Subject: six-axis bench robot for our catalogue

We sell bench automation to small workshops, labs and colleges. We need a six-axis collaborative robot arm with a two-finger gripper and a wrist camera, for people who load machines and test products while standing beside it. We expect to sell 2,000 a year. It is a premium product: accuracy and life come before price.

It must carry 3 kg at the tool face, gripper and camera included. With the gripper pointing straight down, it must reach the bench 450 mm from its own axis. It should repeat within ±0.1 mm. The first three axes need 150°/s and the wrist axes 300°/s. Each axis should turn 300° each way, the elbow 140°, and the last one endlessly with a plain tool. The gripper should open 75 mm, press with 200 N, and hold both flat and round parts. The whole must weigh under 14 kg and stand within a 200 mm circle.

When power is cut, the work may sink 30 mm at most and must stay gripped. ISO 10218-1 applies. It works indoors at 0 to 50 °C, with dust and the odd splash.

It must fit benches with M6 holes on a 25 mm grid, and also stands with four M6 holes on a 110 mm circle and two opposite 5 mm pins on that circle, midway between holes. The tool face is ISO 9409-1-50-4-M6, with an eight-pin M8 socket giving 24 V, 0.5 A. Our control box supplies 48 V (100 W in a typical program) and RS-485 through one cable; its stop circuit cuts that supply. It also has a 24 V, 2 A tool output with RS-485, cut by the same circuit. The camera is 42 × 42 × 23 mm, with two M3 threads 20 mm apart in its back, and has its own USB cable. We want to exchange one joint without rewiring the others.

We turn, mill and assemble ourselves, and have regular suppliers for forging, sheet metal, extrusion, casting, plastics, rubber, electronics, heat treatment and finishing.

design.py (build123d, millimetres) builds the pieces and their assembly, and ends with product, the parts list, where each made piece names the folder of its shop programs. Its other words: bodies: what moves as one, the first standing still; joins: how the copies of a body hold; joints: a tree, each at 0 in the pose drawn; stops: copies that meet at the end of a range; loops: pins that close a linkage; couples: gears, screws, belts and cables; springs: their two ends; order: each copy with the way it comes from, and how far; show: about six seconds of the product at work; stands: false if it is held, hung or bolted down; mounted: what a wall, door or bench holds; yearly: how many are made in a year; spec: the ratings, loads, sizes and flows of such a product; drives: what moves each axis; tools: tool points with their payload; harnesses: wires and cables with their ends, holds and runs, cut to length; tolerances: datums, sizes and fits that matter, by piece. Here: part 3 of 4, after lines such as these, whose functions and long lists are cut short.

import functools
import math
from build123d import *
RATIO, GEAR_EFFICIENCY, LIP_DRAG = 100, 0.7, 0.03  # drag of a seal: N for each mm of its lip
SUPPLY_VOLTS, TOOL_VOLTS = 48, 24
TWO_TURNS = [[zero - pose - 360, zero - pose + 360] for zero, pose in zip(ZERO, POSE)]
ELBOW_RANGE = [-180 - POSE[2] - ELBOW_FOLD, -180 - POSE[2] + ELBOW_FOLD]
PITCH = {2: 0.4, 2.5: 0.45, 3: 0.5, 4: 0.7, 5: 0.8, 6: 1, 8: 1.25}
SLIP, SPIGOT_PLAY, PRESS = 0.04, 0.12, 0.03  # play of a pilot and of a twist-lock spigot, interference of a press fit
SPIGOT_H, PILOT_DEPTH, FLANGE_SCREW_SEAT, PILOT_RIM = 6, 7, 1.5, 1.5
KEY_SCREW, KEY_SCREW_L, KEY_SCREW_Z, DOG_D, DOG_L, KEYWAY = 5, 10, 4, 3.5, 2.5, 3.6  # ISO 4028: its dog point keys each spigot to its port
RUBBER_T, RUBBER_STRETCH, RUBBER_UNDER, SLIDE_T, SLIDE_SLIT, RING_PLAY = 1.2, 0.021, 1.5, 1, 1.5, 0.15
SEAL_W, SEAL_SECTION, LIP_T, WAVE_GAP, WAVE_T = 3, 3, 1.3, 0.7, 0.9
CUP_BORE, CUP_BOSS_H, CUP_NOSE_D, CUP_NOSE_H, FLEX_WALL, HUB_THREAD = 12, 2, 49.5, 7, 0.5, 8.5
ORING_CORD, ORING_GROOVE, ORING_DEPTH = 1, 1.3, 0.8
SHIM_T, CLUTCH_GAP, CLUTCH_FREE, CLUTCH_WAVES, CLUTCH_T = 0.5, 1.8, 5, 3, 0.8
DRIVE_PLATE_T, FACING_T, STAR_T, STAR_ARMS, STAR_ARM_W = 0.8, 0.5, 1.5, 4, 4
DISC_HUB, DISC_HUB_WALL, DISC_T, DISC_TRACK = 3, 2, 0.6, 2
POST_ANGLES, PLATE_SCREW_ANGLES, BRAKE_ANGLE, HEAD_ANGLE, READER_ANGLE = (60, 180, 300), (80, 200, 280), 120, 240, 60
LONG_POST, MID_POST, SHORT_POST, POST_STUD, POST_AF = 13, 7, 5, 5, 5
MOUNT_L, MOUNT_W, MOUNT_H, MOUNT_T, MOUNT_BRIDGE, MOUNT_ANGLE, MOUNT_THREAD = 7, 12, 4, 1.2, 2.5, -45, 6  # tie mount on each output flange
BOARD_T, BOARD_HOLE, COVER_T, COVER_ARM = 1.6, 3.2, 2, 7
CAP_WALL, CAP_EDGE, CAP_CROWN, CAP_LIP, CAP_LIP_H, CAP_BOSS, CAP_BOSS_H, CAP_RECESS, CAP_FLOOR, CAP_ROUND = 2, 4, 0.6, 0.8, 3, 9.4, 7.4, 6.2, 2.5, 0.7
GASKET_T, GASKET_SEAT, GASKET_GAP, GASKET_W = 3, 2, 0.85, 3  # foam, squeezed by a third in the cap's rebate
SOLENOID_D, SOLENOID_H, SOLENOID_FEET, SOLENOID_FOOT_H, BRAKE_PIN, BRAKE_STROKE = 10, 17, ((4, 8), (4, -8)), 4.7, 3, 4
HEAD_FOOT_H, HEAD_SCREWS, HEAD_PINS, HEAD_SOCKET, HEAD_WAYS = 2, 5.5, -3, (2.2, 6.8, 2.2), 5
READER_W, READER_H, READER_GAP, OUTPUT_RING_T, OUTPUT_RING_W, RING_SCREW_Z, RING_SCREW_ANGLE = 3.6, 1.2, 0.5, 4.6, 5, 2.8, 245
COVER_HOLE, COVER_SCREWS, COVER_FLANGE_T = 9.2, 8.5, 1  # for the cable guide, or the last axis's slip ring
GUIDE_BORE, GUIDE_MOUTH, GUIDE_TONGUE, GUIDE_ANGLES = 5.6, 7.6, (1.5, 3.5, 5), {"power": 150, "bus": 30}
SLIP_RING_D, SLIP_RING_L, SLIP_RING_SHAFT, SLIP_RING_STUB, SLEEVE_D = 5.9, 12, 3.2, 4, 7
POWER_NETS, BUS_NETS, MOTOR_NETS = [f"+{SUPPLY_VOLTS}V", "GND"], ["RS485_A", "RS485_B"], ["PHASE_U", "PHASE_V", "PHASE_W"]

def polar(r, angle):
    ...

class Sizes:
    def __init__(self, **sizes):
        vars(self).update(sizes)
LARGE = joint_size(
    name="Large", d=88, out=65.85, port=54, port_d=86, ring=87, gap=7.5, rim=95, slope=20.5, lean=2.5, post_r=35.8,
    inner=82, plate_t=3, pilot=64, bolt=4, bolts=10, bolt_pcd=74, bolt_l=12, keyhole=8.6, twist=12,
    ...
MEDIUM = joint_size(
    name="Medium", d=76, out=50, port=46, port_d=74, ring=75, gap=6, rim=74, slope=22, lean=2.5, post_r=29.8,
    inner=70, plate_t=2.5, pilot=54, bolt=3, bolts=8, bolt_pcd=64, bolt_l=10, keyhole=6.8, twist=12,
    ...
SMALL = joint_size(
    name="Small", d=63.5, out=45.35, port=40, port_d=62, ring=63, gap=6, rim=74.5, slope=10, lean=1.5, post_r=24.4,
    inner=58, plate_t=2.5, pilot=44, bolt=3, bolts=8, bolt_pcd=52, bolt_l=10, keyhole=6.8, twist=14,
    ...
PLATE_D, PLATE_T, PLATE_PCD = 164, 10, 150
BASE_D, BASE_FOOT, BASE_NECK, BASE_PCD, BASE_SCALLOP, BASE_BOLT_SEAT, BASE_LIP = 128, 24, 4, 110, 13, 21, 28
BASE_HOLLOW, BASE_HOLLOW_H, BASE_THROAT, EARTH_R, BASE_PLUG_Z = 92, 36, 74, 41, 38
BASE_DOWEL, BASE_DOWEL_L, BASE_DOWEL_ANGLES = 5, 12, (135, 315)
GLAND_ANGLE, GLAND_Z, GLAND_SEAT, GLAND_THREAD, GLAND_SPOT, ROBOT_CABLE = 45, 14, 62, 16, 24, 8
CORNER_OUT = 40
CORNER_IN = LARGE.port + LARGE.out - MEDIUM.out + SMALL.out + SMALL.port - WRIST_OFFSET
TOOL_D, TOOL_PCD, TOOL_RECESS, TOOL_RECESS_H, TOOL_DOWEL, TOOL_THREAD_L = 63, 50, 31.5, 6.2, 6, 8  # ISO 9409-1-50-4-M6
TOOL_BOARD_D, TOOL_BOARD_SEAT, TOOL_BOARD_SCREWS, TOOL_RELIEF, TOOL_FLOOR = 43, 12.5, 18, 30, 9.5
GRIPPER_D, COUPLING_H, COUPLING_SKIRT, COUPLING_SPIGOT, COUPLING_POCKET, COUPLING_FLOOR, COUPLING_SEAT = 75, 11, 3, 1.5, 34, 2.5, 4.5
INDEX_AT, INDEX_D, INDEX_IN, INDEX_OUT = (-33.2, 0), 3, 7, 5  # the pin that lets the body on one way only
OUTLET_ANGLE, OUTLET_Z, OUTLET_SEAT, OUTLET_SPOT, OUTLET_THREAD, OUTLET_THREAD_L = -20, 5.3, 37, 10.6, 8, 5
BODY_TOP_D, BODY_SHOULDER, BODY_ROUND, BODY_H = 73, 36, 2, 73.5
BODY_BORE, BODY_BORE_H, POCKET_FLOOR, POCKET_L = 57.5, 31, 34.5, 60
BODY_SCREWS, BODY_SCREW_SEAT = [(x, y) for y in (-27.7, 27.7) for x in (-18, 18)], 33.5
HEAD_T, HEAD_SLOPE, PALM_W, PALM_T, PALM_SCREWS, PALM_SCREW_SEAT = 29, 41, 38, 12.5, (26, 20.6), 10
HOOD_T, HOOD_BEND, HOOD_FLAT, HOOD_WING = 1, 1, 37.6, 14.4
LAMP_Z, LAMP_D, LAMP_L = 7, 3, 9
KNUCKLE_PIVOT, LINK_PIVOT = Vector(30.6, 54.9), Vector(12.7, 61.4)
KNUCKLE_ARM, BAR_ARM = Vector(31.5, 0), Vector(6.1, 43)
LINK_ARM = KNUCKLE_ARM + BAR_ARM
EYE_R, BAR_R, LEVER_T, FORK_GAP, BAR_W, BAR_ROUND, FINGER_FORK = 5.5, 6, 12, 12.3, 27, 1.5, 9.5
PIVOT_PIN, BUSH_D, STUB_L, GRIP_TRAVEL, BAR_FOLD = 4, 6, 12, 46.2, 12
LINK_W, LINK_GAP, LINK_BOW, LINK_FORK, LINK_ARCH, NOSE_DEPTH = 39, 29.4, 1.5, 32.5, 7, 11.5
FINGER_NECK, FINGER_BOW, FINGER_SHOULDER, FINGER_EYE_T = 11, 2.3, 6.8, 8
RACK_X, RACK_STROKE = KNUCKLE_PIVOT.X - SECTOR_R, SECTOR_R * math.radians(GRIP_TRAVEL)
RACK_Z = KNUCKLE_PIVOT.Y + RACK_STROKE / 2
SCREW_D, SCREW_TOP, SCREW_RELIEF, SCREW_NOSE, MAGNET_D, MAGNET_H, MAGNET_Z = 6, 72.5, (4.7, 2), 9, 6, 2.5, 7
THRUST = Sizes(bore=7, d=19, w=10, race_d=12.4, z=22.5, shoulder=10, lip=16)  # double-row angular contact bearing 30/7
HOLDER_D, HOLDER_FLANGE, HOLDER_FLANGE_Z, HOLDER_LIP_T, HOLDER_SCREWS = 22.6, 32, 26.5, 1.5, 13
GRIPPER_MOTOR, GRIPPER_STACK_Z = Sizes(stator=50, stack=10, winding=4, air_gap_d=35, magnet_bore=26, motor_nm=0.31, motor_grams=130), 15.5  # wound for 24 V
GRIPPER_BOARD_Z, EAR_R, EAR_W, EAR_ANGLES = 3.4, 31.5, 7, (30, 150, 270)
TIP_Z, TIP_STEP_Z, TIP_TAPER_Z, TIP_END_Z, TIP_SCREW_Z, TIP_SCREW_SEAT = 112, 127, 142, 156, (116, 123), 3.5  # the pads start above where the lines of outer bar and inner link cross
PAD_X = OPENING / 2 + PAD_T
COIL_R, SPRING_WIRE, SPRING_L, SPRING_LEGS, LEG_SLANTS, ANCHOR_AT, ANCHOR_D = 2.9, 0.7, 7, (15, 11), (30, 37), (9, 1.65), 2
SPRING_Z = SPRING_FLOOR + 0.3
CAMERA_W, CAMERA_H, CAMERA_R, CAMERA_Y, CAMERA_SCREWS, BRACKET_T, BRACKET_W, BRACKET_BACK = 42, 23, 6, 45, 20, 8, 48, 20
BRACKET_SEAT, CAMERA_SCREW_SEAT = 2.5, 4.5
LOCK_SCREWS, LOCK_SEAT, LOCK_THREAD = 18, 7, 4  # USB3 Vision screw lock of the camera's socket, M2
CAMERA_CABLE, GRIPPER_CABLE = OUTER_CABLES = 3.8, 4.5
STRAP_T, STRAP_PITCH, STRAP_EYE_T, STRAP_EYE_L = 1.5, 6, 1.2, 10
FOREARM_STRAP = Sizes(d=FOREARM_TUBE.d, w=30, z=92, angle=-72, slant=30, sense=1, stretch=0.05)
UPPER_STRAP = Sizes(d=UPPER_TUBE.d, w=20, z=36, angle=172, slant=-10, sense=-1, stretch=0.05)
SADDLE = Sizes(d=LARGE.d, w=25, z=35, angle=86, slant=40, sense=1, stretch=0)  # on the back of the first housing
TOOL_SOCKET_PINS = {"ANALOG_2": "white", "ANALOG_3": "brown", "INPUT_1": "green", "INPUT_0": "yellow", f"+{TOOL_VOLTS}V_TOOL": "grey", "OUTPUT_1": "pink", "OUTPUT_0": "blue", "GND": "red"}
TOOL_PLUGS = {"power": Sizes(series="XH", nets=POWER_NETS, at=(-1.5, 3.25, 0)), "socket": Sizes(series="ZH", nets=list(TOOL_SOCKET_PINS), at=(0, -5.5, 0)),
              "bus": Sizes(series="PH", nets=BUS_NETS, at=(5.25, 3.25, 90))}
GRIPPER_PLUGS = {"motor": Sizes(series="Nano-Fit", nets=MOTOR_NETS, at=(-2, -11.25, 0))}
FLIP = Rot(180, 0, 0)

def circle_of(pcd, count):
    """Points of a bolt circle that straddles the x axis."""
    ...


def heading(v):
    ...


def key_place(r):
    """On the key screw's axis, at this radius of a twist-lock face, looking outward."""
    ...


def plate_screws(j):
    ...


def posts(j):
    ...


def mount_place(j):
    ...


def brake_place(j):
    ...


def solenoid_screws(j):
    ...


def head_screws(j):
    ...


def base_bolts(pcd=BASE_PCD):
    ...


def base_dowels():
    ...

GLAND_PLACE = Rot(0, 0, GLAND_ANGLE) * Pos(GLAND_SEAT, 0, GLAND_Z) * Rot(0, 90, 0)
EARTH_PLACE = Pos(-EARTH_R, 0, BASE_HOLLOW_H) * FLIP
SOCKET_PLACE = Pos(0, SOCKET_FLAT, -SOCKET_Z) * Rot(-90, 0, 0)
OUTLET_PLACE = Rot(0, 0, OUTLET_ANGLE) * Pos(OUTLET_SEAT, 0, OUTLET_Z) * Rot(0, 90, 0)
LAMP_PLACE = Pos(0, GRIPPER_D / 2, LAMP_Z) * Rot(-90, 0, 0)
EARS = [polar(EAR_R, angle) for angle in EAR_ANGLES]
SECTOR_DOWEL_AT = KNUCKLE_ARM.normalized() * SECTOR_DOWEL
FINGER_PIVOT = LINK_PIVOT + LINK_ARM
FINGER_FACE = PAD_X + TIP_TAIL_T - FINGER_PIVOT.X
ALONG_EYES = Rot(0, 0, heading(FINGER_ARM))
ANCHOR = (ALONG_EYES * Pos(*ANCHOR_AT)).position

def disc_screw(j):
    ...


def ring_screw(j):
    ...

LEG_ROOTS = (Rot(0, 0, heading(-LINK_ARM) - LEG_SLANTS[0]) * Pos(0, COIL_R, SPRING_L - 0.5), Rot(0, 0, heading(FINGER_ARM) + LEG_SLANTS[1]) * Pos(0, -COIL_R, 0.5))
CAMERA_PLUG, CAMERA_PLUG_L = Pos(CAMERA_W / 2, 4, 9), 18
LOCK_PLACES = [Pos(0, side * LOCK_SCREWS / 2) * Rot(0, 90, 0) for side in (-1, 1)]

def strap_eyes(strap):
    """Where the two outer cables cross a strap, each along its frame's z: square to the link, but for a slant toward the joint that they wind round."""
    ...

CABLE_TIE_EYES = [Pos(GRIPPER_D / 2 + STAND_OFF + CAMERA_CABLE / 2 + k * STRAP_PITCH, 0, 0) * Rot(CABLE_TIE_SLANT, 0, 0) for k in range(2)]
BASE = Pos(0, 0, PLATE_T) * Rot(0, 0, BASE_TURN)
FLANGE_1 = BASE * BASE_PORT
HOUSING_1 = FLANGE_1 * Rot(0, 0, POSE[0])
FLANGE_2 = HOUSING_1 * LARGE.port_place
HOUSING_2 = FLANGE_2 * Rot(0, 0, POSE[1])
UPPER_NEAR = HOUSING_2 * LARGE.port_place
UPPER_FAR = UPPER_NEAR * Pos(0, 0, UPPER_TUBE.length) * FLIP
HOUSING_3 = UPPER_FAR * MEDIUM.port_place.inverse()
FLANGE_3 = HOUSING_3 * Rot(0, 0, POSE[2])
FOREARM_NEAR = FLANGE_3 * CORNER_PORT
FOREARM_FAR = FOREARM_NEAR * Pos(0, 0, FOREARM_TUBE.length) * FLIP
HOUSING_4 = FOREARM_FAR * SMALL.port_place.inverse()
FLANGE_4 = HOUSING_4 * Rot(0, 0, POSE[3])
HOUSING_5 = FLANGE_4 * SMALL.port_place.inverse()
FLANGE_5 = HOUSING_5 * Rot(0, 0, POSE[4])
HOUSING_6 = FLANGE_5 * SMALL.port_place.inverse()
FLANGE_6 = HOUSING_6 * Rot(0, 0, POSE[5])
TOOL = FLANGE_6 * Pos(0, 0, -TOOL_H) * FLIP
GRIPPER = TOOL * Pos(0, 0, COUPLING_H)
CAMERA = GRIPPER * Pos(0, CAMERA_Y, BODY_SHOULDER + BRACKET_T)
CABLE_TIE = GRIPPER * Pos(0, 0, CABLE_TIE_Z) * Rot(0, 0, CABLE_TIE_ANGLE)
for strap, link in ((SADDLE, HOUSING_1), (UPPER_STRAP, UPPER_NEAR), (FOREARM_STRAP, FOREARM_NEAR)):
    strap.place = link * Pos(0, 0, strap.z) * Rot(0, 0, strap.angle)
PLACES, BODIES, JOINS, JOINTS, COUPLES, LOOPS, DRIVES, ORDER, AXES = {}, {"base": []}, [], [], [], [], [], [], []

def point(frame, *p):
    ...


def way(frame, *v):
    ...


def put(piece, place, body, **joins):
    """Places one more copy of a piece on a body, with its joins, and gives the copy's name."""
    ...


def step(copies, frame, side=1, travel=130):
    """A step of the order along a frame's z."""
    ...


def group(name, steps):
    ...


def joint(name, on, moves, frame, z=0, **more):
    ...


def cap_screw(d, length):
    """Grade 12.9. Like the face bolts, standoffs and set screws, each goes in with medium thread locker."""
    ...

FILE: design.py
def fit_joint(name, j, frame, flange_frame, body, output, on, moves, travel):
    """Builds one module on the bench: its housing belongs to body, its flange to output."""
    a = Sizes(name=name, j=j, frame=frame, flange_frame=flange_frame, body=body, output=output)
    rotor = name + " rotor"
    at = lambda z: frame * Pos(0, 0, z)
    out_at = lambda z: flange_frame * Pos(0, 0, z)
    part = lambda piece, *where, **joins: put(f"{j.name} {piece}", *where, **joins)
    several = lambda piece, points, z: [put(piece, frame * Pos(x, y, z), body) for x, y in points]

    # motor
    a.housing = part("housing", frame, body)
    stator = part("motor stator", at(j.stack_z), body, glue=a.housing)
    a.windings = [part("motor windings", place, body) for place in (at(j.stack_z) * FLIP, at(j.stack_z + j.stack))]
    seal = part("shaft seal", at(j.seat), body, press=a.housing)
    preload = part("bearing wave spring", at(j.front_z - (WAVE_GAP + WAVE_T) / 2), body)
    shaft = part("rotor shaft", frame, rotor)
    magnets = part("motor rotor", at(j.stack_z), rotor, glue=shaft)
    front, rear = [(part("bearing inner ring", at(z), rotor, press=shaft), part("bearing outer ring", at(z), body)) for z in (j.front_z, j.deck)]
    stem_bearing = part("stem bearing inner ring", out_at(j.stem_z), output), part("stem bearing outer ring", at(j.stem_z), rotor, press=shaft)
    plate = part("bearing plate", at(j.deck), body)
    a.tie_posts = several(f"Standoff M3x{MID_POST}", j.tie_posts * (moves == "upper arm"), j.plate_top)  # for the link that lies in the upper arm
    rotor_group = group(rotor, [{"put": [shaft]}, step(magnets, frame), step(front, frame, -1), step(rear, frame), step(stem_bearing, frame)])
    steps = [{"put": [a.housing]}, step([stator, *a.windings], frame), step(seal, frame, -1), step(preload, frame), step(rotor_group, frame), step(plate, frame),
             step(several(cap_screw(3, 16 if j is LARGE else 12), plate_screws(j), j.plate_top), frame), *[step(post, frame) for post in a.tie_posts]]

    # gear and output: the cam always enters the flexspline by its open, toothed end, and is pressed on with the shaft's rear end on an anvil
    cam = part("wave generator", at(j.cam_z), rotor, press=shaft)
    if j.cup:
        fixed, driven, rings = part("circular spline", at(j.seat) * FLIP, body), part("flexspline", out_at(j.flex_z), output), ("spline O-ring", "flexspline O-ring")
    else:
        fixed, driven, rings = part("flexspline", at(j.flex_z), body), part("circular spline", out_at(j.hub_t), output), ("flexspline O-ring", "spline O-ring")
    gear = [step(part(rings[0], at(j.seat - ORING_DEPTH / 2), body), frame, -1),
            step([fixed, part("crossed roller outer ring", at(j.cross_z), body), part("crossed roller inner ring", out_at(j.cross_z), output), driven], frame, -1),
            step([put(cap_screw(j.gear_screw, j.gear_screw_l), at(j.gear_screw_z) * Pos(*p) * FLIP, body) for p in circle_of(j.gear_pcd, j.gear_screws)], frame, -1)]
    gear.insert(0 if j.cup else len(gear), step(cam, frame, -1))
    a.flange = part("output flange", flange_frame, output)
    a.tube = part("cable tube", flange_frame, output, press=a.flange)
    flange_seal = [] if j.cup else [step(part("flange seal", out_at(j.hub_t - SEAL_W), output, press=a.flange), frame)]
    flange_group = group(name + " output", [{"put": [a.flange]}, *flange_seal, step(a.tube, frame), step(part("cable bush", out_at(-SPIGOT_H) * FLIP, output, glue=a.tube), frame, -1)])
    steps += [*gear, step(part(rings[1], out_at(j.hub_t + ORING_DEPTH / 2), output), frame, -1), step(flange_group, frame, -1),
              step([put(cap_screw(j.hub_screw, j.hub_screw_l), out_at(j.hub_screw_z) * Pos(*p) * FLIP, output) for p in circle_of(j.hub_pcd, j.hub_screws)], frame, -1)]

    # brake: two dry facings, bonded to the star wheel, are pressed between steel plates on the shaft's flats by a spring that is squeezed 3.2.
    # With friction of 0.3 to 0.4, 10% on the spring and 0.3 on the stack, it slips at 59 to 117, 30 to 58 and 11 to 21 N m at the joint:
    # 1.5 times what the loaded arm asks, or more, and below what the gear bears for a moment (143, 71 and 25)
    wheel, plunger = name + " star wheel", name + " brake pin"
    star = part("brake star wheel", at(j.star_z) * Rot(0, 0, BRAKE_ANGLE + 180 / STAR_ARMS), wheel)
    facings = [part("brake facing", at(z), wheel, glue=star) for z in (j.star_z - FACING_T, j.star_z + STAR_T)]
    plates = [part("brake drive plate", at(z), rotor) for z in (j.flats_z, j.spring_z - DRIVE_PLATE_T)]
    faced = group(wheel, [{"put": [star]}, step(facings[0], frame, -1), step(facings[1], frame)])
    spring, shim = part("brake wave spring", at(j.spring_z), rotor), part("brake shim", at(j.spring_z + CLUTCH_GAP), rotor)
    steps += [step(copy, frame) for copy in (plates[0], faced, plates[1], spring, shim)]
    a.solenoid, brake_pin = [put(piece, at(j.plate_top) * brake_place(j), carrier) for piece, carrier in (("Brake solenoid", body), ("Brake pin", plunger))]
    steps += [step(part("circlip", at(j.clip_z), rotor, snap=shaft), frame),
              step([a.solenoid, brake_pin], frame),
              step(several(cap_screw(2, 10), solenoid_screws(j), j.plate_top + SOLENOID_FOOT_H), frame)]

    # encoders, drive board and cover plate
    a.board = put(f"{j.name} drive board" if travel else "Wrist 3 drive board", at(j.board_z), body)
    head = part("encoder read head", at(j.plate_top) * Rot(0, 0, HEAD_ANGLE) * Pos(j.head_r, 0), body)
    socket = put("Encoder socket", at(j.board_z) * Rot(0, 0, HEAD_ANGLE) * Pos(j.head_r + HEAD_PINS, 0), body, solder=a.board)
    reader = put("Output encoder reader", at(j.board_z + BOARD_T) * Rot(0, 0, READER_ANGLE) * Pos(j.reader_r, 0), body, solder=a.board)
    a.board_group = group(name + " board", [{"put": [a.board]}, step(reader, frame), step(socket, frame, -1)])
    a.cover = part("cover plate", at(j.cover_z), body)
    ring_place = at(j.board_z + BOARD_T + READER_H + READER_GAP) * Rot(0, 0, RING_SCREW_ANGLE)  # set to its gap with a feeler gauge; 0.04 N m on its screw spares the tube
    steps += [step(part("encoder disc", at(j.disc_z), rotor), frame), step(put("Set screw M2x2.5", at(j.disc_z) * disc_screw(j), rotor), frame * disc_screw(j)),
              {"put": [head], "path": [way(frame, *polar(DISC_TRACK + 0.2, HEAD_ANGLE), 0), way(frame, 0, 0, 60)]},
              step(several(cap_screw(2, 6), head_screws(j), j.plate_top + HEAD_FOOT_H), frame),
              step(several(f"Standoff M3x{LONG_POST}", posts(j), j.plate_top), frame), step(a.board_group, frame),
              step(several(f"Standoff M3x{j.cover_post}", posts(j), j.board_z + BOARD_T), frame),
              step(part("output encoder ring", ring_place, output), frame),
              step(put("Set screw M2x5", ring_place * ring_screw(j), output), ring_place * ring_screw(j)), step(a.cover, frame),
              step(several(f"Standoff M3x{SHORT_POST}", posts(j), j.cover_z + COVER_T), frame)]
    if travel:
        a.mount, a.guide = put("Tie mount", flange_frame * mount_place(j), output), put("Cable guide", at(j.cover_z + COVER_T), body)
        steps += [step(a.mount, frame, -1), step(put("Button screw M3x6", flange_frame * mount_place(j) * Pos(0, 0, MOUNT_T), output), frame, -1), step(a.guide, frame)]
    else:  # the endless axis has a slip ring in its cable tube; a soft sleeve drives its rotor, and pulls out with it
        stub = out_at(j.cover_z + COVER_T - SLIP_RING_L)
        a.slip_ring = [put("Slip ring stator", at(j.cover_z + COVER_T), body), put("Slip ring rotor", stub, output)]
        sleeve = put("Slip ring sleeve", stub * Pos(0, 0, -SLIP_RING_STUB), output, press=a.slip_ring[1])
        JOINS.append([sleeve, a.tube, "press"])
        steps.append(step(group("slip ring", [{"put": a.slip_ring}, step(sleeve, frame, -1)]), frame))
    steps.append(step(several(cap_screw(2, 3), [(COVER_SCREWS, 0), (-COVER_SCREWS, 0)], j.cover_z + COVER_T + COVER_FLANGE_T), frame))
    a.group = group(name + " module", steps)

    joint(name, on, moves, frame, j.out, **({"range": travel} if travel else {}))
    joint(rotor, body, rotor, frame, j.stack_z)
    joint(wheel, rotor, wheel, frame, j.star_z, holds_by=[plates[1], facings[1]])
    joint(plunger, body, plunger, frame * brake_place(j), j.plate_top + SOLENOID_H / 2, type="slide", range=[-BRAKE_STROKE, 0], holds_by=[a.solenoid, brake_pin])
    COUPLES.append({"follows": rotor, "drive": name, "ratio": j.ratio if moves == output else -j.ratio, "between": [cam, driven if moves == output else fixed], "unit": True})
    # Rated: what the motor gives without end in air of 50 C, less the seals' drag, through the gear: 44.4, 21.3 and 7.6 N m.
    # The level arm with 3 kg asks 38, 19.3 and 6.9.
    DRIVES.append({"joint": name, "by": [stator, magnets], "rated": j.rated, "peak": j.peak, "speed": j.speed, "brake": True})
    AXES.append(a)
    return a


A1 = fit_joint("base", LARGE, HOUSING_1, FLANGE_1, "shoulder link", "base", "base", "shoulder link", TWO_TURNS[0])
A2 = fit_joint("shoulder", LARGE, HOUSING_2, FLANGE_2, "upper arm", "shoulder link", "shoulder link", "upper arm", TWO_TURNS[1])
A3 = fit_joint("elbow", MEDIUM, HOUSING_3, FLANGE_3, "upper arm", "forearm", "upper arm", "forearm", ELBOW_RANGE)
A4 = fit_joint("wrist 1", SMALL, HOUSING_4, FLANGE_4, "forearm", "wrist 1 link", "forearm", "wrist 1 link", TWO_TURNS[3])
A5 = fit_joint("wrist 2", SMALL, HOUSING_5, FLANGE_5, "wrist 1 link", "wrist 2 link", "wrist 1 link", "wrist 2 link", TWO_TURNS[4])
A6 = fit_joint("wrist 3", SMALL, HOUSING_6, FLANGE_6, "wrist 2 link", "tool", "wrist 2 link", "tool", None)


# ================================================================ gripper
def fit_finger(side, turn, body, rack):
    """One finger: the steps for the knuckle with its sector, and those for inner link, outer bar and finger."""
    plane = GRIPPER * Rot(0, 0, turn) * Rot(90, 0, 0)
    knuckle_body, bar_body, link_body, finger_body = (f"{side} {name}" for name in ("knuckle", "outer bar", "inner link", "finger"))
    pivot, elbow, outer, inner, link_foot = (plane * Pos(p) for p in (KNUCKLE_PIVOT, KNUCKLE_PIVOT + KNUCKLE_ARM, KNUCKLE_PIVOT + LINK_ARM, FINGER_PIVOT, LINK_PIVOT))
    centred = lambda frame, length: frame * Pos(0, 0, -length / 2)
    along = lambda frame, v: frame * Rot(0, 0, heading(v))
    outward = plane * Rot(0, 90, 0)

    knuckle = put("Knuckle", along(pivot, KNUCKLE_ARM), knuckle_body)
    sector = put("Sector", pivot, knuckle_body)
    knuckle_group = group(knuckle_body, [
        {"put": [knuckle]}, step(sector, along(pivot, KNUCKLE_ARM) * Rot(0, 90, 0), -1),
        step([put("Bush 4x6x12", centred(frame, LEVER_T), knuckle_body, press=knuckle) for frame in (pivot, elbow)], plane),
        step(put("Dowel 3x12", centred(pivot * Pos(SECTOR_DOWEL_AT), LEVER_T), knuckle_body, press=knuckle), plane)])

    finger = put("Finger", inner, finger_body)
    tip_place = plane * Location(Plane((PAD_X, TIP_Z, 0), (0, 1, 0), (1, 0, 0)))
    tip = put("Fingertip", tip_place, finger_body)
    finger_group = group(finger_body, [
        {"put": [finger]}, step([put(f"Bush 4x6x{length}", centred(frame, LEVER_T), finger_body, press=finger) for frame, length in ((inner, FINGER_EYE_T), (outer, LEVER_T))], plane),
        step(put("Dowel 2x12", inner * Pos(ANCHOR) * Pos(0, 0, -LEVER_T / 2), finger_body, glue=finger), plane), step(tip, outward, -1),
        step([put(cap_screw(3, 8), inner * Pos(FINGER_FACE + TIP_SCREW_SEAT, z - FINGER_PIVOT.Y) * Rot(0, 90, 0), finger_body) for z in TIP_SCREW_Z], outward),
        step(put("Finger pad", tip_place * FLIP, finger_body, glue=tip), outward, -1)])

    bar = put("Outer bar", elbow, bar_body)
    link = put("Inner link", along(link_foot, LINK_ARM), link_body)
    spring = put("Finger spring", inner * Pos(0, 0, SPRING_Z), finger_body)
    stubs = [put("Pin 4x12", link_foot * flip * Pos(0, 0, LINK_W / 2 - STUB_L), link_body, press=link) for flip in (Location(), FLIP)]
    first = [step(knuckle_group, outward), step(put("Pin 4x28", centred(pivot, 28), "tool", press=body), plane)]
    steps = [step(link, GRIPPER), step(stubs[0], plane), step(stubs[1], plane, -1),
             step(bar, along(elbow, LINK_ARM) * Rot(0, 90, 0)), step(put("Pin 4x28", centred(elbow, 28), bar_body, press=bar), plane),
             step(finger_group, GRIPPER), step(put("Pin 4x28", centred(outer, 28), bar_body, press=bar), plane),
             {"put": [spring], "path": [way(inner * ALONG_EYES, -26, 0, 0), way(GRIPPER, 0, 0, 80)]}, step(put("Pin 4x28", centred(inner, 28), link_body, press=link), plane)]

    joint(knuckle_body, "tool", knuckle_body, pivot)
    joint(link_body, "tool", link_body, link_foot)
    # The spring keeps the bar on its stop and the pads parallel; work that meets the inner link folds the finger round it.
    joint(bar_body, knuckle_body, bar_body, elbow, range=[-BAR_FOLD, 0])  # with the gripper open; it folds further as the knuckle rises
    STOPS.append({"joint": bar_body, "at": 0, "between": [bar, knuckle]})
    joint(finger_body, bar_body, finger_body, outer)
    LOOPS.append({"between": [finger_body, link_body], "at": point(inner, 0, 0, 0), "axis": way(plane, 0, 0, 1)})
    COUPLES.append({"follows": knuckle_body, "drive": "rack", "ratio": -GRIP_TRAVEL / RACK_STROKE, "between": [sector, rack]})
    leg_ends = [point(inner * root, length, 0, SPRING_Z) for root, length in zip(LEG_ROOTS, SPRING_LEGS)]
    SPRINGS.append({"copy": spring, "from": [link_body, leg_ends[0]], "to": [finger_body, leg_ends[1]]})
    return first, steps

def fit_gripper():
    """The motor turns a lead screw; its nut draws a double rack, which turns both knuckles. Screw, guide and teeth are packed with EP lithium grease."""
    at, motor = lambda *p: GRIPPER * Pos(*p), GRIPPER_MOTOR
    body = put("Gripper body", GRIPPER, "tool")
    stator = put("Gripper motor stator", at(0, 0, GRIPPER_STACK_Z), "tool", glue=body)
    windings = [put("Gripper motor windings", place, "tool") for place in (at(0, 0, GRIPPER_STACK_Z) * FLIP, at(0, 0, GRIPPER_STACK_Z + motor.stack))]
    screw = put("Lead screw", GRIPPER, "lead screw")
    magnets = put("Gripper motor rotor", at(0, 0, GRIPPER_STACK_Z), "lead screw", glue=screw)
    bearing = [put("Lead screw bearing inner ring", at(0, 0, THRUST.z), "lead screw", press=screw), put("Lead screw bearing outer ring", at(0, 0, THRUST.z), "tool")]
    drive = group("gripper drive", [{"put": [screw]}, step(put("Encoder magnet", at(0, 0, MAGNET_Z), "lead screw", glue=screw), GRIPPER, -1), step(magnets, GRIPPER),
                                    step(put("Bearing holder", GRIPPER, "tool"), GRIPPER), step(bearing, GRIPPER),
                                    step(put("Thin nut M6", at(0, 0, THRUST.z + THRUST.w), "lead screw"), GRIPPER)])  # with thread locker
    rack = put("Rack", at(0, 0, RACK_Z), "rack")
    nut = put("Lead nut", at(0, 0, RACK_Z), "rack", press=rack)
    rack_group = group("rack", [{"put": [rack]}, step(nut, GRIPPER)])
    joint("gripper", "tool", "lead screw", GRIPPER, THRUST.z + THRUST.w / 2, range=[0, GRIP_TURNS], after=PARALLEL)
    joint("rack", "tool", "rack", GRIPPER, RACK_Z, type="slide")
    COUPLES.append({"follows": "rack", "drive": "gripper", "ratio": -PITCH[SCREW_D] / 360, "between": [nut, screw]})
    # 235 N on each pad is 1.2 kN on the screw, which takes 0.57 N m at a friction of 0.1: 5.7 A and 33 W for a moment. Then the thread holds by itself.
    DRIVES.append({"joint": "gripper", "by": [stator, magnets], "rated": 0.2, "peak": 0.65, "speed": 11500})

    (right_knuckle, right_finger), (left_knuckle, left_finger) = fit_finger("right", 0, body, rack), fit_finger("left", 180, body, rack)
    steps = [{"put": [body]}]
    for cheek in (GRIPPER * Rot(0, 0, turn) * Rot(90, 0, 0) for turn in (0, 180)):
        steps.append(step([put("Bush 4x6x8", cheek * Pos(x, LINK_PIVOT.Y, HEAD_T / 2 - 8), "tool", press=body) for x in (-LINK_PIVOT.X, LINK_PIVOT.X)], cheek))
    steps += [step([stator, *windings], GRIPPER, -1), step(drive, GRIPPER, -1),
              step([put("Button screw M3x8", at(x, 0, POCKET_FLOOR), "tool") for x in (-HOLDER_SCREWS, HOLDER_SCREWS)], GRIPPER),
              step(rack_group, GRIPPER), *right_knuckle, *left_knuckle,
              step(put("Hood", at(0, 0, BODY_H), "tool"), GRIPPER), step(put("Palm", at(0, 0, BODY_H + HOOD_T), "tool"), GRIPPER),
              step([put(cap_screw(2.5, 16), at(0, 0, BODY_H + HOOD_T + PALM_SCREW_SEAT) * place, "tool") for place in GridLocations(*PALM_SCREWS, 2, 2)], GRIPPER),
              step(put("Light pipe", GRIPPER * LAMP_PLACE * Pos(0, 0, -LAMP_L), "tool", glue=body), GRIPPER * LAMP_PLACE),
              step(put("Gripper board", at(0, 0, GRIPPER_BOARD_Z), "tool"), GRIPPER, -1),
              step([put(cap_screw(2.5, 6), at(*p, GRIPPER_BOARD_Z) * FLIP, "tool") for p in EARS], GRIPPER, -1)]
    return group("gripper", steps + right_finger + left_finger)


SPRINGS, STOPS, GRIP_TURNS = [], [], 360 * RACK_STROKE / PITCH[SCREW_D]
PARALLEL = {"right outer bar": 0, "left outer bar": 0}
GRIPPER_GROUP = fit_gripper()


# ================================================================ the arm, from the base out
def twist_lock(j, face, body, plate, comes, port_comes=False):
    """Bolts are started in the port, the keyholes go over their heads and washers and twist home, and the key screw enters the spigot's notch.
    A thin open torque spanner tightens the bolts through the gap (M4 3 N m, M3 1.5 N m: 200 MPa under a washer), and the two rings close it.
    Once settled, the three faces hold 145, 64 and 52 N m by friction, and 60, 50 and 40 more by the key screw."""
    bolts = step([put(f"Face bolt M{j.bolt}x{j.bolt_l}", face * Pos(x, y, j.plate_t), body) for x, y in circle_of(j.bolt_pcd, j.bolts)], face, travel=20)
    if port_comes:
        comes = group(comes.lstrip("@") + " with bolts", [{"put": [comes]}, bolts])
    else:
        ORDER.append(bolts)
    side = -1 if port_comes else 1
    ORDER.append({**step(comes, face, side, 25), "turn": {"at": point(face, 0, 0, 0), "axis": way(face, 0, 0, 1), "angle": -side * j.twist}})
    key = face * key_place(j.pilot / 2 - DOG_L + KEY_SCREW_L - SPIGOT_PLAY)
    ORDER.append(step(put("Key screw", key, body), key, travel=20))
    ORDER.append({"put": [put(f"{j.name} slide ring", face * Pos(0, 0, j.plate_t), body)], "in_place": "opened"})
    ORDER.append({"put": [put(f"{j.name} flat ring", face * Pos(0, 0, RING_PLAY), body, press=plate)], "in_place": "opened"})  # a closed band, stretched over the joint


def fit_base():
    base = put("Base", BASE, "base")
    gland = put("Cable gland", BASE * GLAND_PLACE, "base")
    earth = put("Earth screw", BASE * EARTH_PLACE, "base")
    with_gland = group("base with gland", [{"put": [base]}, step(gland, BASE * GLAND_PLACE), step(earth, BASE, -1)])
    plate = put("Mounting plate", BASE * Pos(0, 0, -PLATE_T), "base")
    ORDER.extend([{"put": [plate]}, step([put("Dowel 5x12", BASE * Pos(*p, -BASE_DOWEL_L / 2), "base", press=plate) for p in base_dowels()], BASE), step(with_gland, BASE),
                  step([put(cap_screw(6, 30), BASE * Pos(*p, BASE_BOLT_SEAT), "base") for p in base_bolts()], BASE)])


def fit_tool_flange():
    board = TOOL * Pos(0, 0, -TOOL_BOARD_SEAT) * FLIP
    socket = TOOL * SOCKET_PLACE
    return group("tool end", [{"put": [put("Tool flange", TOOL, "tool")]}, step(put("Tool board", board, "tool"), board),
                              step([put(cap_screw(2.5, 6), board * Pos(x, 0, BOARD_T), "tool") for x in (-TOOL_BOARD_SCREWS, TOOL_BOARD_SCREWS)], board),
                              step(put("Tool socket", socket, "tool"), socket), step(put("Tool socket cap", socket * Pos(0, 0, 2.5), "tool"), socket)])


def fit_tool():
    coupling = put("Coupling", TOOL, "tool")
    with_contacts = group("coupling", [{"put": [coupling]}, step(put("Dowel 6x12", TOOL * Pos(0, TOOL_PCD / 2, -5), "tool", press=coupling), TOOL, -1),
                                       step(put("Dowel 3x12", TOOL * Pos(*INDEX_AT, COUPLING_H - INDEX_IN), "tool", press=coupling), TOOL),
                                       step(put("Spring contact block", TOOL * Pos(0, 0, COUPLING_FLOOR), "tool", glue=coupling), TOOL),
                                       step(put("Outlet gland", TOOL * OUTLET_PLACE, "tool"), TOOL * OUTLET_PLACE)])
    ORDER.extend([step(with_contacts, TOOL, travel=30), step([put(cap_screw(6, 12), TOOL * Pos(*p, COUPLING_SEAT), "tool") for p in circle_of(TOOL_PCD, 4)], TOOL, travel=30),
                  step(GRIPPER_GROUP, TOOL, travel=30), step(put("Camera bracket", GRIPPER * Pos(0, 0, BODY_SHOULDER), "tool"), GRIPPER * LAMP_PLACE),
                  step([put(cap_screw(4, 40), GRIPPER * Pos(*p, BODY_SCREW_SEAT), "tool") for p in BODY_SCREWS[:2]]
                       + [put(cap_screw(4, 45), GRIPPER * Pos(*p, BODY_SHOULDER + BRACKET_SEAT), "tool") for p in BODY_SCREWS[2:]], TOOL),
                  step(put("Depth camera", CAMERA, "tool"), GRIPPER * LAMP_PLACE),
                  step([put(cap_screw(3, 8), CAMERA * Pos(x, 0, -CAMERA_SCREW_SEAT) * FLIP, "tool") for x in (-CAMERA_SCREWS / 2, CAMERA_SCREWS / 2)], TOOL, -1),
                  step(put("Camera plug", CAMERA * CAMERA_PLUG, "tool"), CAMERA * Rot(0, 90, 0)),
                  step([put(cap_screw(2, 10), CAMERA * CAMERA_PLUG * place * Pos(0, 0, LOCK_SEAT), "tool") for place in LOCK_PLACES], CAMERA * Rot(0, 90, 0))])


fit_base()
upper_tube, forearm_tube = put("Upper arm tube", UPPER_NEAR, "upper arm"), put("Forearm tube", FOREARM_NEAR, "forearm")
twist_lock(LARGE, FLANGE_1, "base", A1.flange, A1.group)
twist_lock(LARGE, FLANGE_2, "shoulder link", A2.flange, A2.group)
twist_lock(LARGE, UPPER_NEAR, "upper arm", upper_tube, upper_tube)
twist_lock(MEDIUM, UPPER_FAR, "upper arm", upper_tube, A3.group, True)
twist_lock(MEDIUM, FLANGE_3, "forearm", A3.flange, put("Forearm corner", FLANGE_3, "forearm"), True)
twist_lock(SMALL, FOREARM_NEAR, "forearm", forearm_tube, forearm_tube)
twist_lock(SMALL, FOREARM_FAR, "forearm", forearm_tube, A4.group, True)
twist_lock(SMALL, FLANGE_4, "wrist 1 link", A4.flange, A5.group, True)
twist_lock(SMALL, FLANGE_5, "wrist 2 link", A5.flange, A6.group, True)
twist_lock(SMALL, FLANGE_6, "tool", A6.flange, fit_tool_flange(), True)
for a in AXES:
    gasket = put(f"{a.j.name} cap gasket", a.frame * a.j.rim_plane.offset((GASKET_SEAT - GASKET_T) / 2).location, a.body)
    ORDER += [step(gasket, a.frame, travel=60), step(put(f"{a.j.name} cap", a.frame, a.body), a.frame, travel=60),
              step([put("Button screw M3x6", a.frame * Pos(*p, a.j.boss_z + CAP_FLOOR), a.body) for p in posts(a.j)], a.frame, travel=30)]
fit_tool()
ORDER += [step(put("Cable saddle", SADDLE.place, A1.body, glue=A1.housing), SADDLE.place * Rot(0, 90, 0)),
          {"put": [put("Stand-off tie", CABLE_TIE, "tool", tie="Gripper body-1")], "in_place": "tied"},
          {"put": [put("Upper arm strap", UPPER_STRAP.place, "upper arm", tie=upper_tube)], "in_place": "wound"},
          {"put": [put("Forearm strap", FOREARM_STRAP.place, "forearm", tie=forearm_tube)], "in_place": "wound"}]

# ================================================================ wiring
# Rails: 48 V, 2 A as a rule and 5 A at most, from the control box, whose stop circuit cuts it; its braking resistor, on the arm's side of
#   the contactor, holds the rail under 52 V. The rail passes from board to board beside the RS-485 bus, with a fuse wherever the way thins:
#   3 A at the elbow's inlet, 2 A at the outlets of wrists 1 and 2, 1 A ahead of the slip ring. Each board makes its own 3.3 V.
#   Behind the slip ring the tool board makes 24 V, 0.6 A for the tool socket; its controller turns that on through an electronic fuse.
#   The gripper takes 24 V, 1 A (2 A at most; fuse 2 A) and its bus by an outer cable, from an output of the control box that the same
#   stop circuit cuts; its screw then holds the work. The camera takes 5 V, 0.4 A by USB.
# Each motor: the bridge of its drive board, by three leads; the controller there reads the thermistor in its winding, by two more.
# Each brake: two low-side switches in series there, by two leads; it falls in without power.
#   Controller and monitor can each turn off bridge and brake.
# The output encoder's reader is soldered to the joint's board, and the motor encoder's head plugs into a socket under it.
# Gripper motor: the bridge of the gripper board, by three leads. Its encoder chip and the lamp are on that board.
PLUG_TOP = {"VH": 16.5, "XH": 9.8, "EH": 8.1, "PH": 8.4, "ZH": 6.7, "PicoBlade": 6.4}  # over the board
PAIRS = {"power": (POWER_NETS, ("red", "black")), "bus": (BUS_NETS, ("white", "black"))}
SIDE, BOW = {"power": 1, "bus": -1}, {"power": 0, "bus": 3}  # the low bus plugs leave room for a bow of slack
PHASE_COLOURS, FOUR_COLOURS = ("yellow", "green", "blue"), ("red", "black", "white", "grey")
BUS_WIRE, BUS_AMPS, FINE_WIRE, HARNESSES = "AWG26 PTFE flex", 0.06, "AWG28 PTFE", []


def board_end(board, plugs, name, **more):
    return {"board": board, "ref": f"J{list(plugs).index(name) + 1}", "keyed": "by series and pin count; like plugs carry the same nets", **more}


def lead_end(copy, frame, at, out, row=(0, 1, 0), by="lead", **more):
    return {"on": copy, "by": by, "at": point(frame, *at), "out": way(frame, *out), "row": way(frame, *row), **more}


def breakout(frame, at, along):
    return {"at": point(frame, *at), "along": way(frame, *along)}


def hold(copy, frame, at, along):
    return {"by": copy, **breakout(frame, at, along)}


def tie(copy, frame, at, along):
    return {"tie": copy, **breakout(frame, at, along)}


def through(frame, *points):
    return [point(frame, *p) for p in points]


def loom(name, after, ends, length, points, nets, size, colours, amps, **run):
    HARNESSES.append({"name": name, "after": after, "ends": dict(zip("ab", ends)), "runs": [{"via": ["a", length, *points, "b"], **run}],
                      "wires": [[net, f"a.{k}", f"b.{k}", f"{size} {colour}", amps] for k, (net, colour) in enumerate(zip(nets, colours), 1)]})


def over_plug(j, name, rise):
    plug = j.plugs[name]
    return Vector(*plug.at[:2], j.board_z + BOARD_T + PLUG_TOP[plug.series] + rise)


def cut_length(points, slack):
    return round(sum(math.dist(p, q) for p, q in zip(points, points[1:])) + slack)


def lane(pair, z, r=1.3):
    """Each pair keeps to its side of a cable tube."""
    return *polar(r, GUIDE_ANGLES[pair]), z


def centre_way(a, pair):
    """From a centre plug over the cover plate."""
    start = over_plug(a.j, "centre " + pair, 3 + BOW[pair])
    return through(a.frame, start, (start.X / 2, start.Y / 2, a.j.top - CAP_WALL - 2))


def port_way(a, pair):
    """From the side port over the board's flat to a port plug."""
    end = over_plug(a.j, "port " + pair, 2 + BOW[pair])
    x, y = a.j.flat_x + 3, end.Y + (4 if pair == "power" else 0)
    return through(a.frame, (x - 0.5, y + 1, a.j.board_z), (x, y, end.Z - 3), ((end.X + x) / 2, (end.Y + y) / 2, end.Z + 3), end)


def wire_joint(a, motor_length, brake_length):
    j, plug = a.j, over_plug(a.j, "motor", 2)
    r, z, x = j.stator / 2 - 2, j.stack_z + j.stack + j.winding / 2, j.flat_x + 3
    ends = lead_end(a.windings[1], a.frame, (r, 0, z), (1, 0, 0)), board_end(a.board, j.plugs, "motor", fitted_in_place=True)
    points = through(a.frame, (x, 0, z + 8), (x, -1, j.board_z), (x, -2, plug.Z - 3), ((x + plug.X) / 2, -5, plug.Z + 3), plug)
    loom(f"{a.name} motor leads", a.board_group, ends, motor_length, points, MOTOR_NETS, "AWG20 PTFE" if j is LARGE else "AWG22 PTFE", PHASE_COLOURS, j.motor_amps)
    plug, x = over_plug(j, "thermistor", 2), j.flat_x + 1
    ends = lead_end(a.windings[1], a.frame, (math.sqrt(r * r - 9), 3, z), (1, 0, 0), (0, 0, 1)), board_end(a.board, j.plugs, "thermistor")
    points = through(a.frame, (x - 1, 3, z + 6), (x, 5, j.plate_top + 8), (x, plug.Y - 2, j.board_z + 2), (x, plug.Y - 1, plug.Z), plug)
    loom(f"{a.name} thermistor leads", a.board_group, ends, cut_length([ends[0]["at"], *points], 6), points, j.plugs["thermistor"].nets, "AWG30 PTFE", ("white", "grey"), 0.001, cover="twisted")
    solenoid = a.frame * Pos(0, 0, j.plate_top + SOLENOID_H) * brake_place(j)
    ends = lead_end(a.solenoid, solenoid, (0, 3.7, 0), (0, 0, 1), (1, 0, 0)), board_end(a.board, j.plugs, "brake")
    points = [point(solenoid, 0, 4.5, 6), point(a.frame, over_plug(j, "brake", 3))]
    loom(f"{a.name} brake leads", a.board_group, ends, brake_length, points, j.plugs["brake"].nets, FINE_WIRE, FOUR_COLOURS, 0.05)


def twisted_pair(name, pair, after, ends, nets, holds, via, size, amps):
    """Supply and bus are each a pair of their own, twisted from plug to plug with a lay of 20."""
    size, amps = (size, amps) if pair == "power" else (BUS_WIRE, BUS_AMPS)
    HARNESSES.append({"name": f"{name} link {pair}", "after": after, "ends": dict(zip("ab", ends)), "holds": holds, "runs": [{"via": ["a", *via, "b"], "cover": "twisted"}],
                      "wires": [[">".join(dict.fromkeys(net)), f"a.{k}", f"b.{k}", f"{size} {colour}", amps] for k, (*net, colour) in enumerate(zip(*nets, PAIRS[pair][1]), 1)]})


def wire_module(a, pair, far_end, far_nets, far_way, far_slack, size, amps):
    """A link belongs to the module whose tube it runs through: it is threaded, pinned, tied at both ends of the tube and tested on the bench,
    and stays there. The modules part at its free plug. It is tied with the joint at the controller's zero, so that no twist reaches a plug."""
    j, mount, y = a.j, a.flange_frame * mount_place(a.j), -SIDE[pair]
    holds = {"guide": tie(a.guide, a.frame, lane(pair, j.cover_z + COVER_T + COVER_FLANGE_T + 1.5, GUIDE_MOUTH / 2 - 1.35), (0, 0, -1)),
             "mount": tie(a.mount, mount, (0, y * (MOUNT_W - MOUNT_BRIDGE) / 2, MOUNT_H + 1.4), (1, 0, 0))}
    tube = through(a.frame, lane(pair, j.cover_z - 15)) + through(mount * Pos(-j.mount_r, 0), (0, y * 1.3, -15), (0, y * 1.3, 1), (2, y * 2, 5), (6, y * 3.5, 6.5))
    via = [cut_length([*centre_way(a, pair), holds["guide"]["at"]], 5 + BOW[pair]), *centre_way(a, pair), "guide",
           cut_length([holds["guide"]["at"], *tube, holds["mount"]["at"]], 5 if a is A1 else 0), *tube, "mount", cut_length([holds["mount"]["at"], *far_way], far_slack), *far_way]
    ends = board_end(a.board, j.plugs, "centre " + pair, fitted_in_place=True), far_end
    twisted_pair(a.name, pair, a.guide, ends, (j.plugs["centre " + pair].nets, far_nets), holds, via, size, amps)


def wire_link(a, to, after, size, amps, slack=0, between=lambda pair: []):
    """From a module to the next, whose side port the finished plugs pass."""
    for pair in PAIRS:
        wire_module(a, pair, board_end(to.board, to.j.plugs, "port " + pair, after=after), to.j.plugs["port " + pair].nets, between(pair) + port_way(to, pair), 3 + BOW[pair] + slack, size, amps)


def port_throat(a, pair):
    return through(a.frame, (a.j.port + 10, -2 * SIDE[pair], a.j.out), (a.j.flat_x + 6, 7 - 2 * SIDE[pair], a.j.out + 5))


def forearm_way(pair):
    y = 2 * SIDE[pair]
    return through(FLANGE_3, (27 + y, y - 17, -CORNER_IN + 6), (CORNER_OUT + 10, y - 6, -CORNER_IN)) + port_throat(A4, pair)


def wire_upper_arm():
    """This link crosses no joint and is made complete. It is tied through the shoulder's open port, before the tube goes on."""
    (x, y), post = LARGE.tie_posts[0], A2.tie_posts[0]
    for pair in PAIRS:
        holds = {"post": tie(post, A2.frame, (x + 4.4, y - 1.3 * SIDE[pair], LARGE.plate_top + MID_POST / 2), (0, 0, -1))}
        near, far = port_way(A2, pair)[::-1], port_throat(A2, pair)[::-1] + port_throat(A3, pair) + port_way(A3, pair)
        via = [cut_length([*near, holds["post"]["at"]], 3 + BOW[pair]), *near, "post", cut_length([holds["post"]["at"], *far], 15), *far]
        ends = board_end(A2.board, LARGE.plugs, "port " + pair), board_end(A3.board, MEDIUM.plugs, "port " + pair, after="Medium flat ring-1")
        twisted_pair("upper arm", pair, "Large flat ring-2", ends, [j.plugs["port " + pair].nets for j in (LARGE, MEDIUM)], holds, via, "AWG22 PTFE flex", 2.5)


def wire_base():
    """The robot cable parts from the first module at two plug pairs in the base. It runs on for 6 m to the control box; only its first span is drawn."""
    gland, inside = BASE * GLAND_PLACE, BASE * Rot(0, 0, GLAND_ANGLE)
    ends = {"box": {"by": "open", "at": [69, 263, ROBOT_CABLE / 2], "out": [0, -1, 0]}, "strip": {"by": "strip", "at": point(gland, 0, 0, -22), "along": way(gland, 0, 0, -1)},
            "earth": lead_end("Earth screw-1", BASE * EARTH_PLACE, (0, 0, 0), (1, 0, 0), (0, 0, 1), "ring M4")}
    runs, cores = [["box", 225, [63, 171, ROBOT_CABLE / 2], [62, 112, 12], "gland", 28, "strip", 80, "earth"]], []
    for pair, plug, size, amps in (("power", "Mini-Fit 2", "AWG20 PTFE flex", 5), ("bus", "JST SM 2", BUS_WIRE, BUS_AMPS)):
        x, y = 7 * SIDE[pair], -14
        half = lambda out, **more: {"by": plug, "body": "base", "at": point(inside, x, y, BASE_PLUG_Z), "out": way(inside, 0, 0, out), "row": way(inside, 0, 1, 0), "after": "Large flat ring-1", **more}
        ends[pair] = half(-1, mates=f"base link {pair}.b", fitted_in_place=True)
        runs.append({"via": ["strip", 55, point(inside, x + 8, y, GLAND_Z), pair], "cover": "twisted"})
        cores += [(net, f"{pair}.{k}", size, colour, amps) for k, (net, colour) in enumerate(zip(*PAIRS[pair]), 1)]
        wire_module(A1, pair, half(1, mates=f"robot cable.{pair}"), PAIRS[pair][0], through(inside, (19 + x / 2, x / 2 - 19, 63), (x + 4, y, 58)), 12, size, amps)
    cores.append(("PE", "earth.1", "AWG20 PTFE flex", "green-yellow", 0))
    HARNESSES.append({
        "name": "robot cable", "after": "Earth screw-1", "ends": ends, "holds": {"gland": hold("Cable gland-1", gland, (0, 0, 6), (0, 0, -1))}, "runs": runs,
        "cables": [{"kind": "3x0.5 + twisted pair 2x0.14 screened robot cable, grey", "d": ROBOT_CABLE, "from": "box", "to": "strip",
                    "cores": [[net, str(k), str(k), colour + " 0.14 mm2" * (size == BUS_WIRE), amps] for k, (net, _, size, colour, amps) in enumerate(cores, 1)]}],
        "wires": [[net, f"strip.{k}", to, f"{size} {colour}", amps] for k, (net, to, size, colour, amps) in enumerate(cores, 1)]})


def wire_tool():
    (stator, rotor), board = A6.slip_ring, TOOL * Pos(0, 0, -TOOL_BOARD_SEAT) * FLIP
    for pair, (nets, colours) in PAIRS.items():
        amps, side, (x, y, _) = 0.4 if pair == "power" else BUS_AMPS, SIDE[pair], TOOL_PLUGS[pair].at
        ends = board_end(A6.board, SMALL.plugs, "centre " + pair, fitted_in_place=True), lead_end(stator, A6.frame, lane(pair, SMALL.cover_z + COVER_T + COVER_FLANGE_T), (0, 0, 1))
        loom("slip ring " + pair, "@slip ring", ends, 30, centre_way(A6, pair), SMALL.plugs["centre " + pair].nets, FINE_WIRE, colours, amps, cover="twisted")
        ends = (lead_end(rotor, FLANGE_6, (-0.8 * side, 0, SMALL.cover_z + COVER_T - SLIP_RING_L - SLIP_RING_STUB), (0, 0, -1)),
                board_end("Tool board-1", TOOL_PLUGS, pair, fitted_in_place=True))
        service_loop = through(board, (-5 * side, -4, 13), (-12 * side, -5, 12), (-17 * side, 4, 12), (-11 * side, 14, 12), (x - 2 * side, 12, 13), (x, y + 2, 14))
        loom("tool leads " + pair, "@slip ring", ends, 135, through(FLANGE_6, (-side, 0, 20), (-side, 0, -SPIGOT_H - 1)) + service_loop, nets, FINE_WIRE, colours, amps, cover="twisted")
    ends = lead_end("Tool socket-1", TOOL * SOCKET_PLACE, (0, 0, -6), (0, 0, -1), (1, 0, 0), pitch=0.8), board_end("Tool board-1", TOOL_PLUGS, "socket", fitted_in_place=True)
    loom("tool socket leads", "Tool socket-1", ends, 24, through(board, (0, -16, 10), (0, -10, 14)), TOOL_SOCKET_PINS, FINE_WIRE, TOOL_SOCKET_PINS.values(), 0.6)


def wire_gripper():
    """The motor's leads are long enough to be plugged before the board goes in, and then lie round the end turns."""
    at, z = lambda angle: GRIPPER * Rot(0, 0, angle), GRIPPER_STACK_Z - GRIPPER_MOTOR.winding
    x, y, _ = GRIPPER_PLUGS["motor"].at
    ends = lead_end("Gripper motor windings-1", at(105), (21, 0, z), (0, -0.8, -0.6), (1, 0, 0)), board_end("Gripper board-1", GRIPPER_PLUGS, "motor")
    points = [point(at(angle), 24, 0, z - 2.5) for angle in (75, 45, 15, -10)] + through(GRIPPER, (x + 22, y + 1.5, z - 3.5))
    loom("gripper motor leads", "Light pipe-1", ends, 64, points, MOTOR_NETS, "AWG22 PTFE", PHASE_COLOURS, 2)


# Free length and way of each outer loop. At the end of its range a wrist has wound up 280 mm, and the base 400; the slack for that stands behind the arm
GLAND_LOOP = (150, (346, -264, 221), (368, -272, 208), (375, -296, 200), (360, -318, 205))
CAMERA_WRIST_LOOP = (760, (373, -221, 252), (425, -141, 261), (461, -67, 303), (438, -33, 385), (369, -71, 432), (301, -135, 422), (230, -187, 386))
GRIPPER_WRIST_LOOP = (760, (379, -221, 252), (430, -142, 262), (465, -66, 303), (440, -30, 383), (370, -65, 431), (301, -128, 422), (231, -182, 388))
CAMERA_ELBOW_LOOP = (390, (63, -204, 328), (34, -186, 261), (59, -134, 213), (94, -66, 218))
GRIPPER_ELBOW_LOOP = (390, (63, -200, 331), (34, -184, 263), (58, -134, 212), (93, -65, 214))
SHOULDER_LOOP = (600, (72, 80, 280), (73, 149, 308), (92, 219, 301), (112, 251, 241), (108, 212, 180), (80, 147, 162), (35, 86, 161))
BASE_LOOP = (600, (-87, 32, 89), (-149, 68, 74), (-170, 135, 91), (-130, 186, 124), (-58, 188, 141), (4, 153, 123), (32, 110, 70))
TABLE_END, TABLE_WAY = (18, 95), (0.44, -0.13, 0.89)


def outer_cable(name, k, end, cable, over_wrist, over_elbow, **holds):
    """A tool's cable is held on forearm, upper arm and first housing, with a loop between each two holds, and goes down through the table behind the base."""
    beside = lambda length, *points: [length, *[[x - STRAP_PITCH * k, y, z] for x, y, z in points]]
    away = {"by": "open", "body": "base", "at": [TABLE_END[0] - STRAP_PITCH * k, TABLE_END[1], 0], "out": TABLE_WAY}  # it runs on from here to the computer
    holds["relief"] = hold("Stand-off tie-1", CABLE_TIE * CABLE_TIE_EYES[k], (0, 0, 0), (0, 0, -1))
    for key, copy, strap in (("forearm", "Forearm strap-1", FOREARM_STRAP), ("upper", "Upper arm strap-1", UPPER_STRAP), ("saddle", "Cable saddle-1", SADDLE)):
        holds[key] = hold(copy, strap.place * strap_eyes(strap)[k], (0, 0, 0), (0, 0, strap.sense))
    HARNESSES.append({"name": name, "ends": {"tool": end, "away": away}, "holds": holds, "cables": [{**cable, "colour": "black", "from": "tool", "to": "away"}],
                      "runs": [["tool", *over_wrist, "forearm", *over_elbow, "upper", *beside(*SHOULDER_LOOP), "saddle", *beside(*BASE_LOOP), "away"]]})


def wire_outside():
    plug = lead_end("Depth camera-1", CAMERA * CAMERA_PLUG, (6, 0, -CAMERA_PLUG_L), (0, 0, -1), by="micro USB", drawn="Camera plug-1")
    outer_cable("camera cable", 0, plug, {"kind": "black torsion-rated USB robot cable", "d": CAMERA_CABLE, "amps": 0.4},
                [52, "relief", *CAMERA_WRIST_LOOP], CAMERA_ELBOW_LOOP)
    outlet = TOOL * OUTLET_PLACE
    tails = lead_end("Spring contact block-1", outlet, (0, 0, 3.2 - OUTLET_SEAT), (0, 0, 1), by="solder", pitch=2.54, after="Outlet gland-1")
    cores = [[net, str(k), str(k), colour, amps] for k, (net, colour, amps) in enumerate(zip([f"+{TOOL_VOLTS}V", "GND", *BUS_NETS], FOUR_COLOURS, (1, 1, BUS_AMPS, BUS_AMPS)), 1)]
    outer_cable("gripper cable", 1, tails, {"kind": "4x0.25 screened robot cable", "d": GRIPPER_CABLE, "cores": cores},
                [35, "gland", *GLAND_LOOP, "relief", *GRIPPER_WRIST_LOOP], GRIPPER_ELBOW_LOOP, gland=hold("Outlet gland-1", outlet, (0, 0, 2.7), (0, 0, 1)))


for a in AXES:
    wire_joint(a, *((63, 25) if a.j is LARGE else (54, 22)))
wire_base()
wire_link(A2, A1, "Large flat ring-2", "AWG22 PTFE flex", 3.5)
wire_upper_arm()
wire_link(A3, A4, "Small flat ring-2", "AWG22 PTFE flex", 2, 10, forearm_way)
wire_link(A4, A5, "Small flat ring-3", "AWG26 PTFE flex", 1.5)
wire_link(A5, A6, "Small flat ring-4", "AWG26 PTFE flex", 1)
wire_tool()
wire_gripper()
wire_outside()


# ================================================================ list of pieces
def made(material, finish, **more):
    return {"material": material, "finish": finish, **more}


def bought(name, material, finish, grams, **more):
    return {"bought": name, "material": material, "finish": finish, "grams": round(grams, 1), **more}


def thread(male, d, pitch, x, y, z0, z1):
    return {"male": male, "d": d, "pitch": pitch, "from": [x, y, z0], "to": [x, y, z1]}


def m2_thread(mouth, depth):
    return {"male": False, "d": 2, "pitch": PITCH[2], "from": point(mouth, 0, 0, 0), "to": point(mouth, 0, 0, -depth)}


ALUMINIUM, GREY, BLUE, BRIGHT, BLACK = "aluminium 6061-T6", "#6b6e6a paint", "#7db4cf plastic", "aluminium", "black anodised"


def motor_pieces(piece, motor, grams):
    return {piece + " stator": bought(motor, "laminated silicon steel", "steel", 0.6 * grams), piece + " windings": bought(motor, "copper, potted", "copper", 0.08 * grams),
            piece + " rotor": bought(motor, "steel ring with neodymium magnets", "nickel", 0.24 * grams)}

def joint_pieces(j):
    gear = f"strain wave reducer, {j.gear} with crossed roller bearing, {RATIO} to 1, mean torque {j.gear_nm} N m"
    motor = f"frameless torque motor {j.stator} x {j.stack}, bore {j.magnet_bore}, {j.motor_nm} N m, 48 V"
    encoder = f"optical incremental encoder kit with index, disc {j.disc} on a set-screw hub, bore {j.journal}"
    stem_bearing = "sealed miniature ball bearing {} x {} x {}".format(*j.stem_bearing)
    preload = f"wave spring washer for a bearing bore of {j.bearing_d}, {j.wave_bore} inside, 0.4 thick, {j.waves} waves, free height {j.wave_free}, {j.wave_n} N at {WAVE_GAP}"
    spline, flexspline, cam, outer, inner = (share * j.gear_grams for share in ((0.17, 0.04, 0.11, 0.41, 0.27) if j.cup else (0.11, 0.1, 0.06, 0.42, 0.31)))
    seal = lambda d: bought(f"rotary shaft seal {d} x {d + 2 * SEAL_SECTION} x {SEAL_W}, nbr", "rubber NBR", "black rubber", d / 20)
    pieces = {
        "housing": made("aluminium A356", GREY), "output flange": made(ALUMINIUM, BRIGHT), "cable tube": made(ALUMINIUM, BRIGHT), "rotor shaft": made("steel C45", "bright steel"),
        "bearing plate": made(ALUMINIUM, BRIGHT), "brake star wheel": made("steel C45", "blackened steel"), "brake drive plate": made("steel C45", "blackened steel"),
        "cover plate": made("aluminium 5052-H32", BRIGHT),
        "drive board": made("FR4", "green"), "cap": made("PP", BLUE), "cap gasket": made("foam", "dark grey rubber"),  # closed-cell EPDM
        "slide ring": made("PTFE", "grey plastic", flexible=True), "flat ring": made("rubber NBR", "black rubber"), "cable bush": made("PA6", "white plastic"),
        "circular spline": bought(gear, "ductile iron", "grey steel", spline), "flexspline": bought(gear, "alloy steel", "bright steel", flexspline),
        "wave generator": bought(gear, "bearing steel", "bright steel", cam), "crossed roller outer ring": bought(gear, "bearing steel", "bright steel", outer),
        "crossed roller inner ring": bought(gear, "bearing steel", "bright steel", inner,
                                            threads=[thread(False, j.hub_screw, PITCH[j.hub_screw], x, y, 0, HUB_THREAD) for x, y in circle_of(j.hub_pcd, j.hub_screws)]),
        **motor_pieces("motor", motor, j.motor_grams),
        "bearing inner ring": {"bought": f"BEARING {j.bearing}"}, "bearing outer ring": {"bought": f"BEARING {j.bearing}"},
        **{f"stem bearing {ring} ring": bought(stem_bearing, "bearing steel", "bright steel", j.stem / 10) for ring in ("inner", "outer")},
        "shaft seal": seal(j.journal), **({} if j.cup else {"flange seal": seal(j.tip_d)}),
        "spline O-ring": {"bought": f"ORING {j.orings[0]}x{ORING_CORD}"}, "flexspline O-ring": {"bought": f"ORING {j.orings[1]}x{ORING_CORD}"},
        "bearing wave spring": bought(preload, "spring steel", "steel", 0.4, flexible=True),  # drawn flat
        "brake wave spring": bought(f"crest-to-crest wave spring for a shaft of {j.journal}, free height {CLUTCH_FREE}, {j.clutch_n} N at {CLUTCH_GAP}", "spring steel", "steel", j.shim_d / 20, flexible=True),
        "brake shim": bought(f"shim washer DIN 988 {j.journal} x {j.shim_d} x {SHIM_T}", "steel", "bright steel", j.shim_d / 26),
        "brake facing": bought(f"dry friction washer {j.journal + 1} x {j.facing_d} x {FACING_T}, friction 0.3 to 0.4 on steel", "phenolic friction lining", "brown plastic", j.facing_d / 130),
        "circlip": bought(f"shaft circlip DIN 471 {j.journal} x {j.clip_t}", "spring steel", "blackened steel", 0.9, flexible=True),
        "encoder disc": bought(encoder, "aluminium", "chrome", 2, threads=[m2_thread(disc_screw(j), DISC_HUB_WALL)]), "encoder read head": bought(encoder, "PBT-GF30", "brown plastic", 2),
        "output encoder ring": bought(f"magnetic absolute encoder ring, bore {j.stem}, two tracks, on a set-screw hub", "magnetic layer on steel", "blackened steel", 0.7 * j.stem,
                                      threads=[m2_thread(ring_screw(j), OUTPUT_RING_W)])}
    return {f"{j.name} {name}": entry for name, entry in pieces.items()}


CAP_SCREWS = [(2, 3), (2, 6), (2, 10), (2.5, 6), (2.5, 16), (3, 12), (3, 16), (3, 20), (3, 25), (4, 40), (4, 45), (5, 16), (6, 12), (6, 30)]
SOLENOID = "brake pin solenoid 48 V 2 W with return spring, 10 x 14, stroke 4"
SLIP_RING = f"capsule slip ring {SLIP_RING_D}, 4 circuits, 1 A, 60 V"
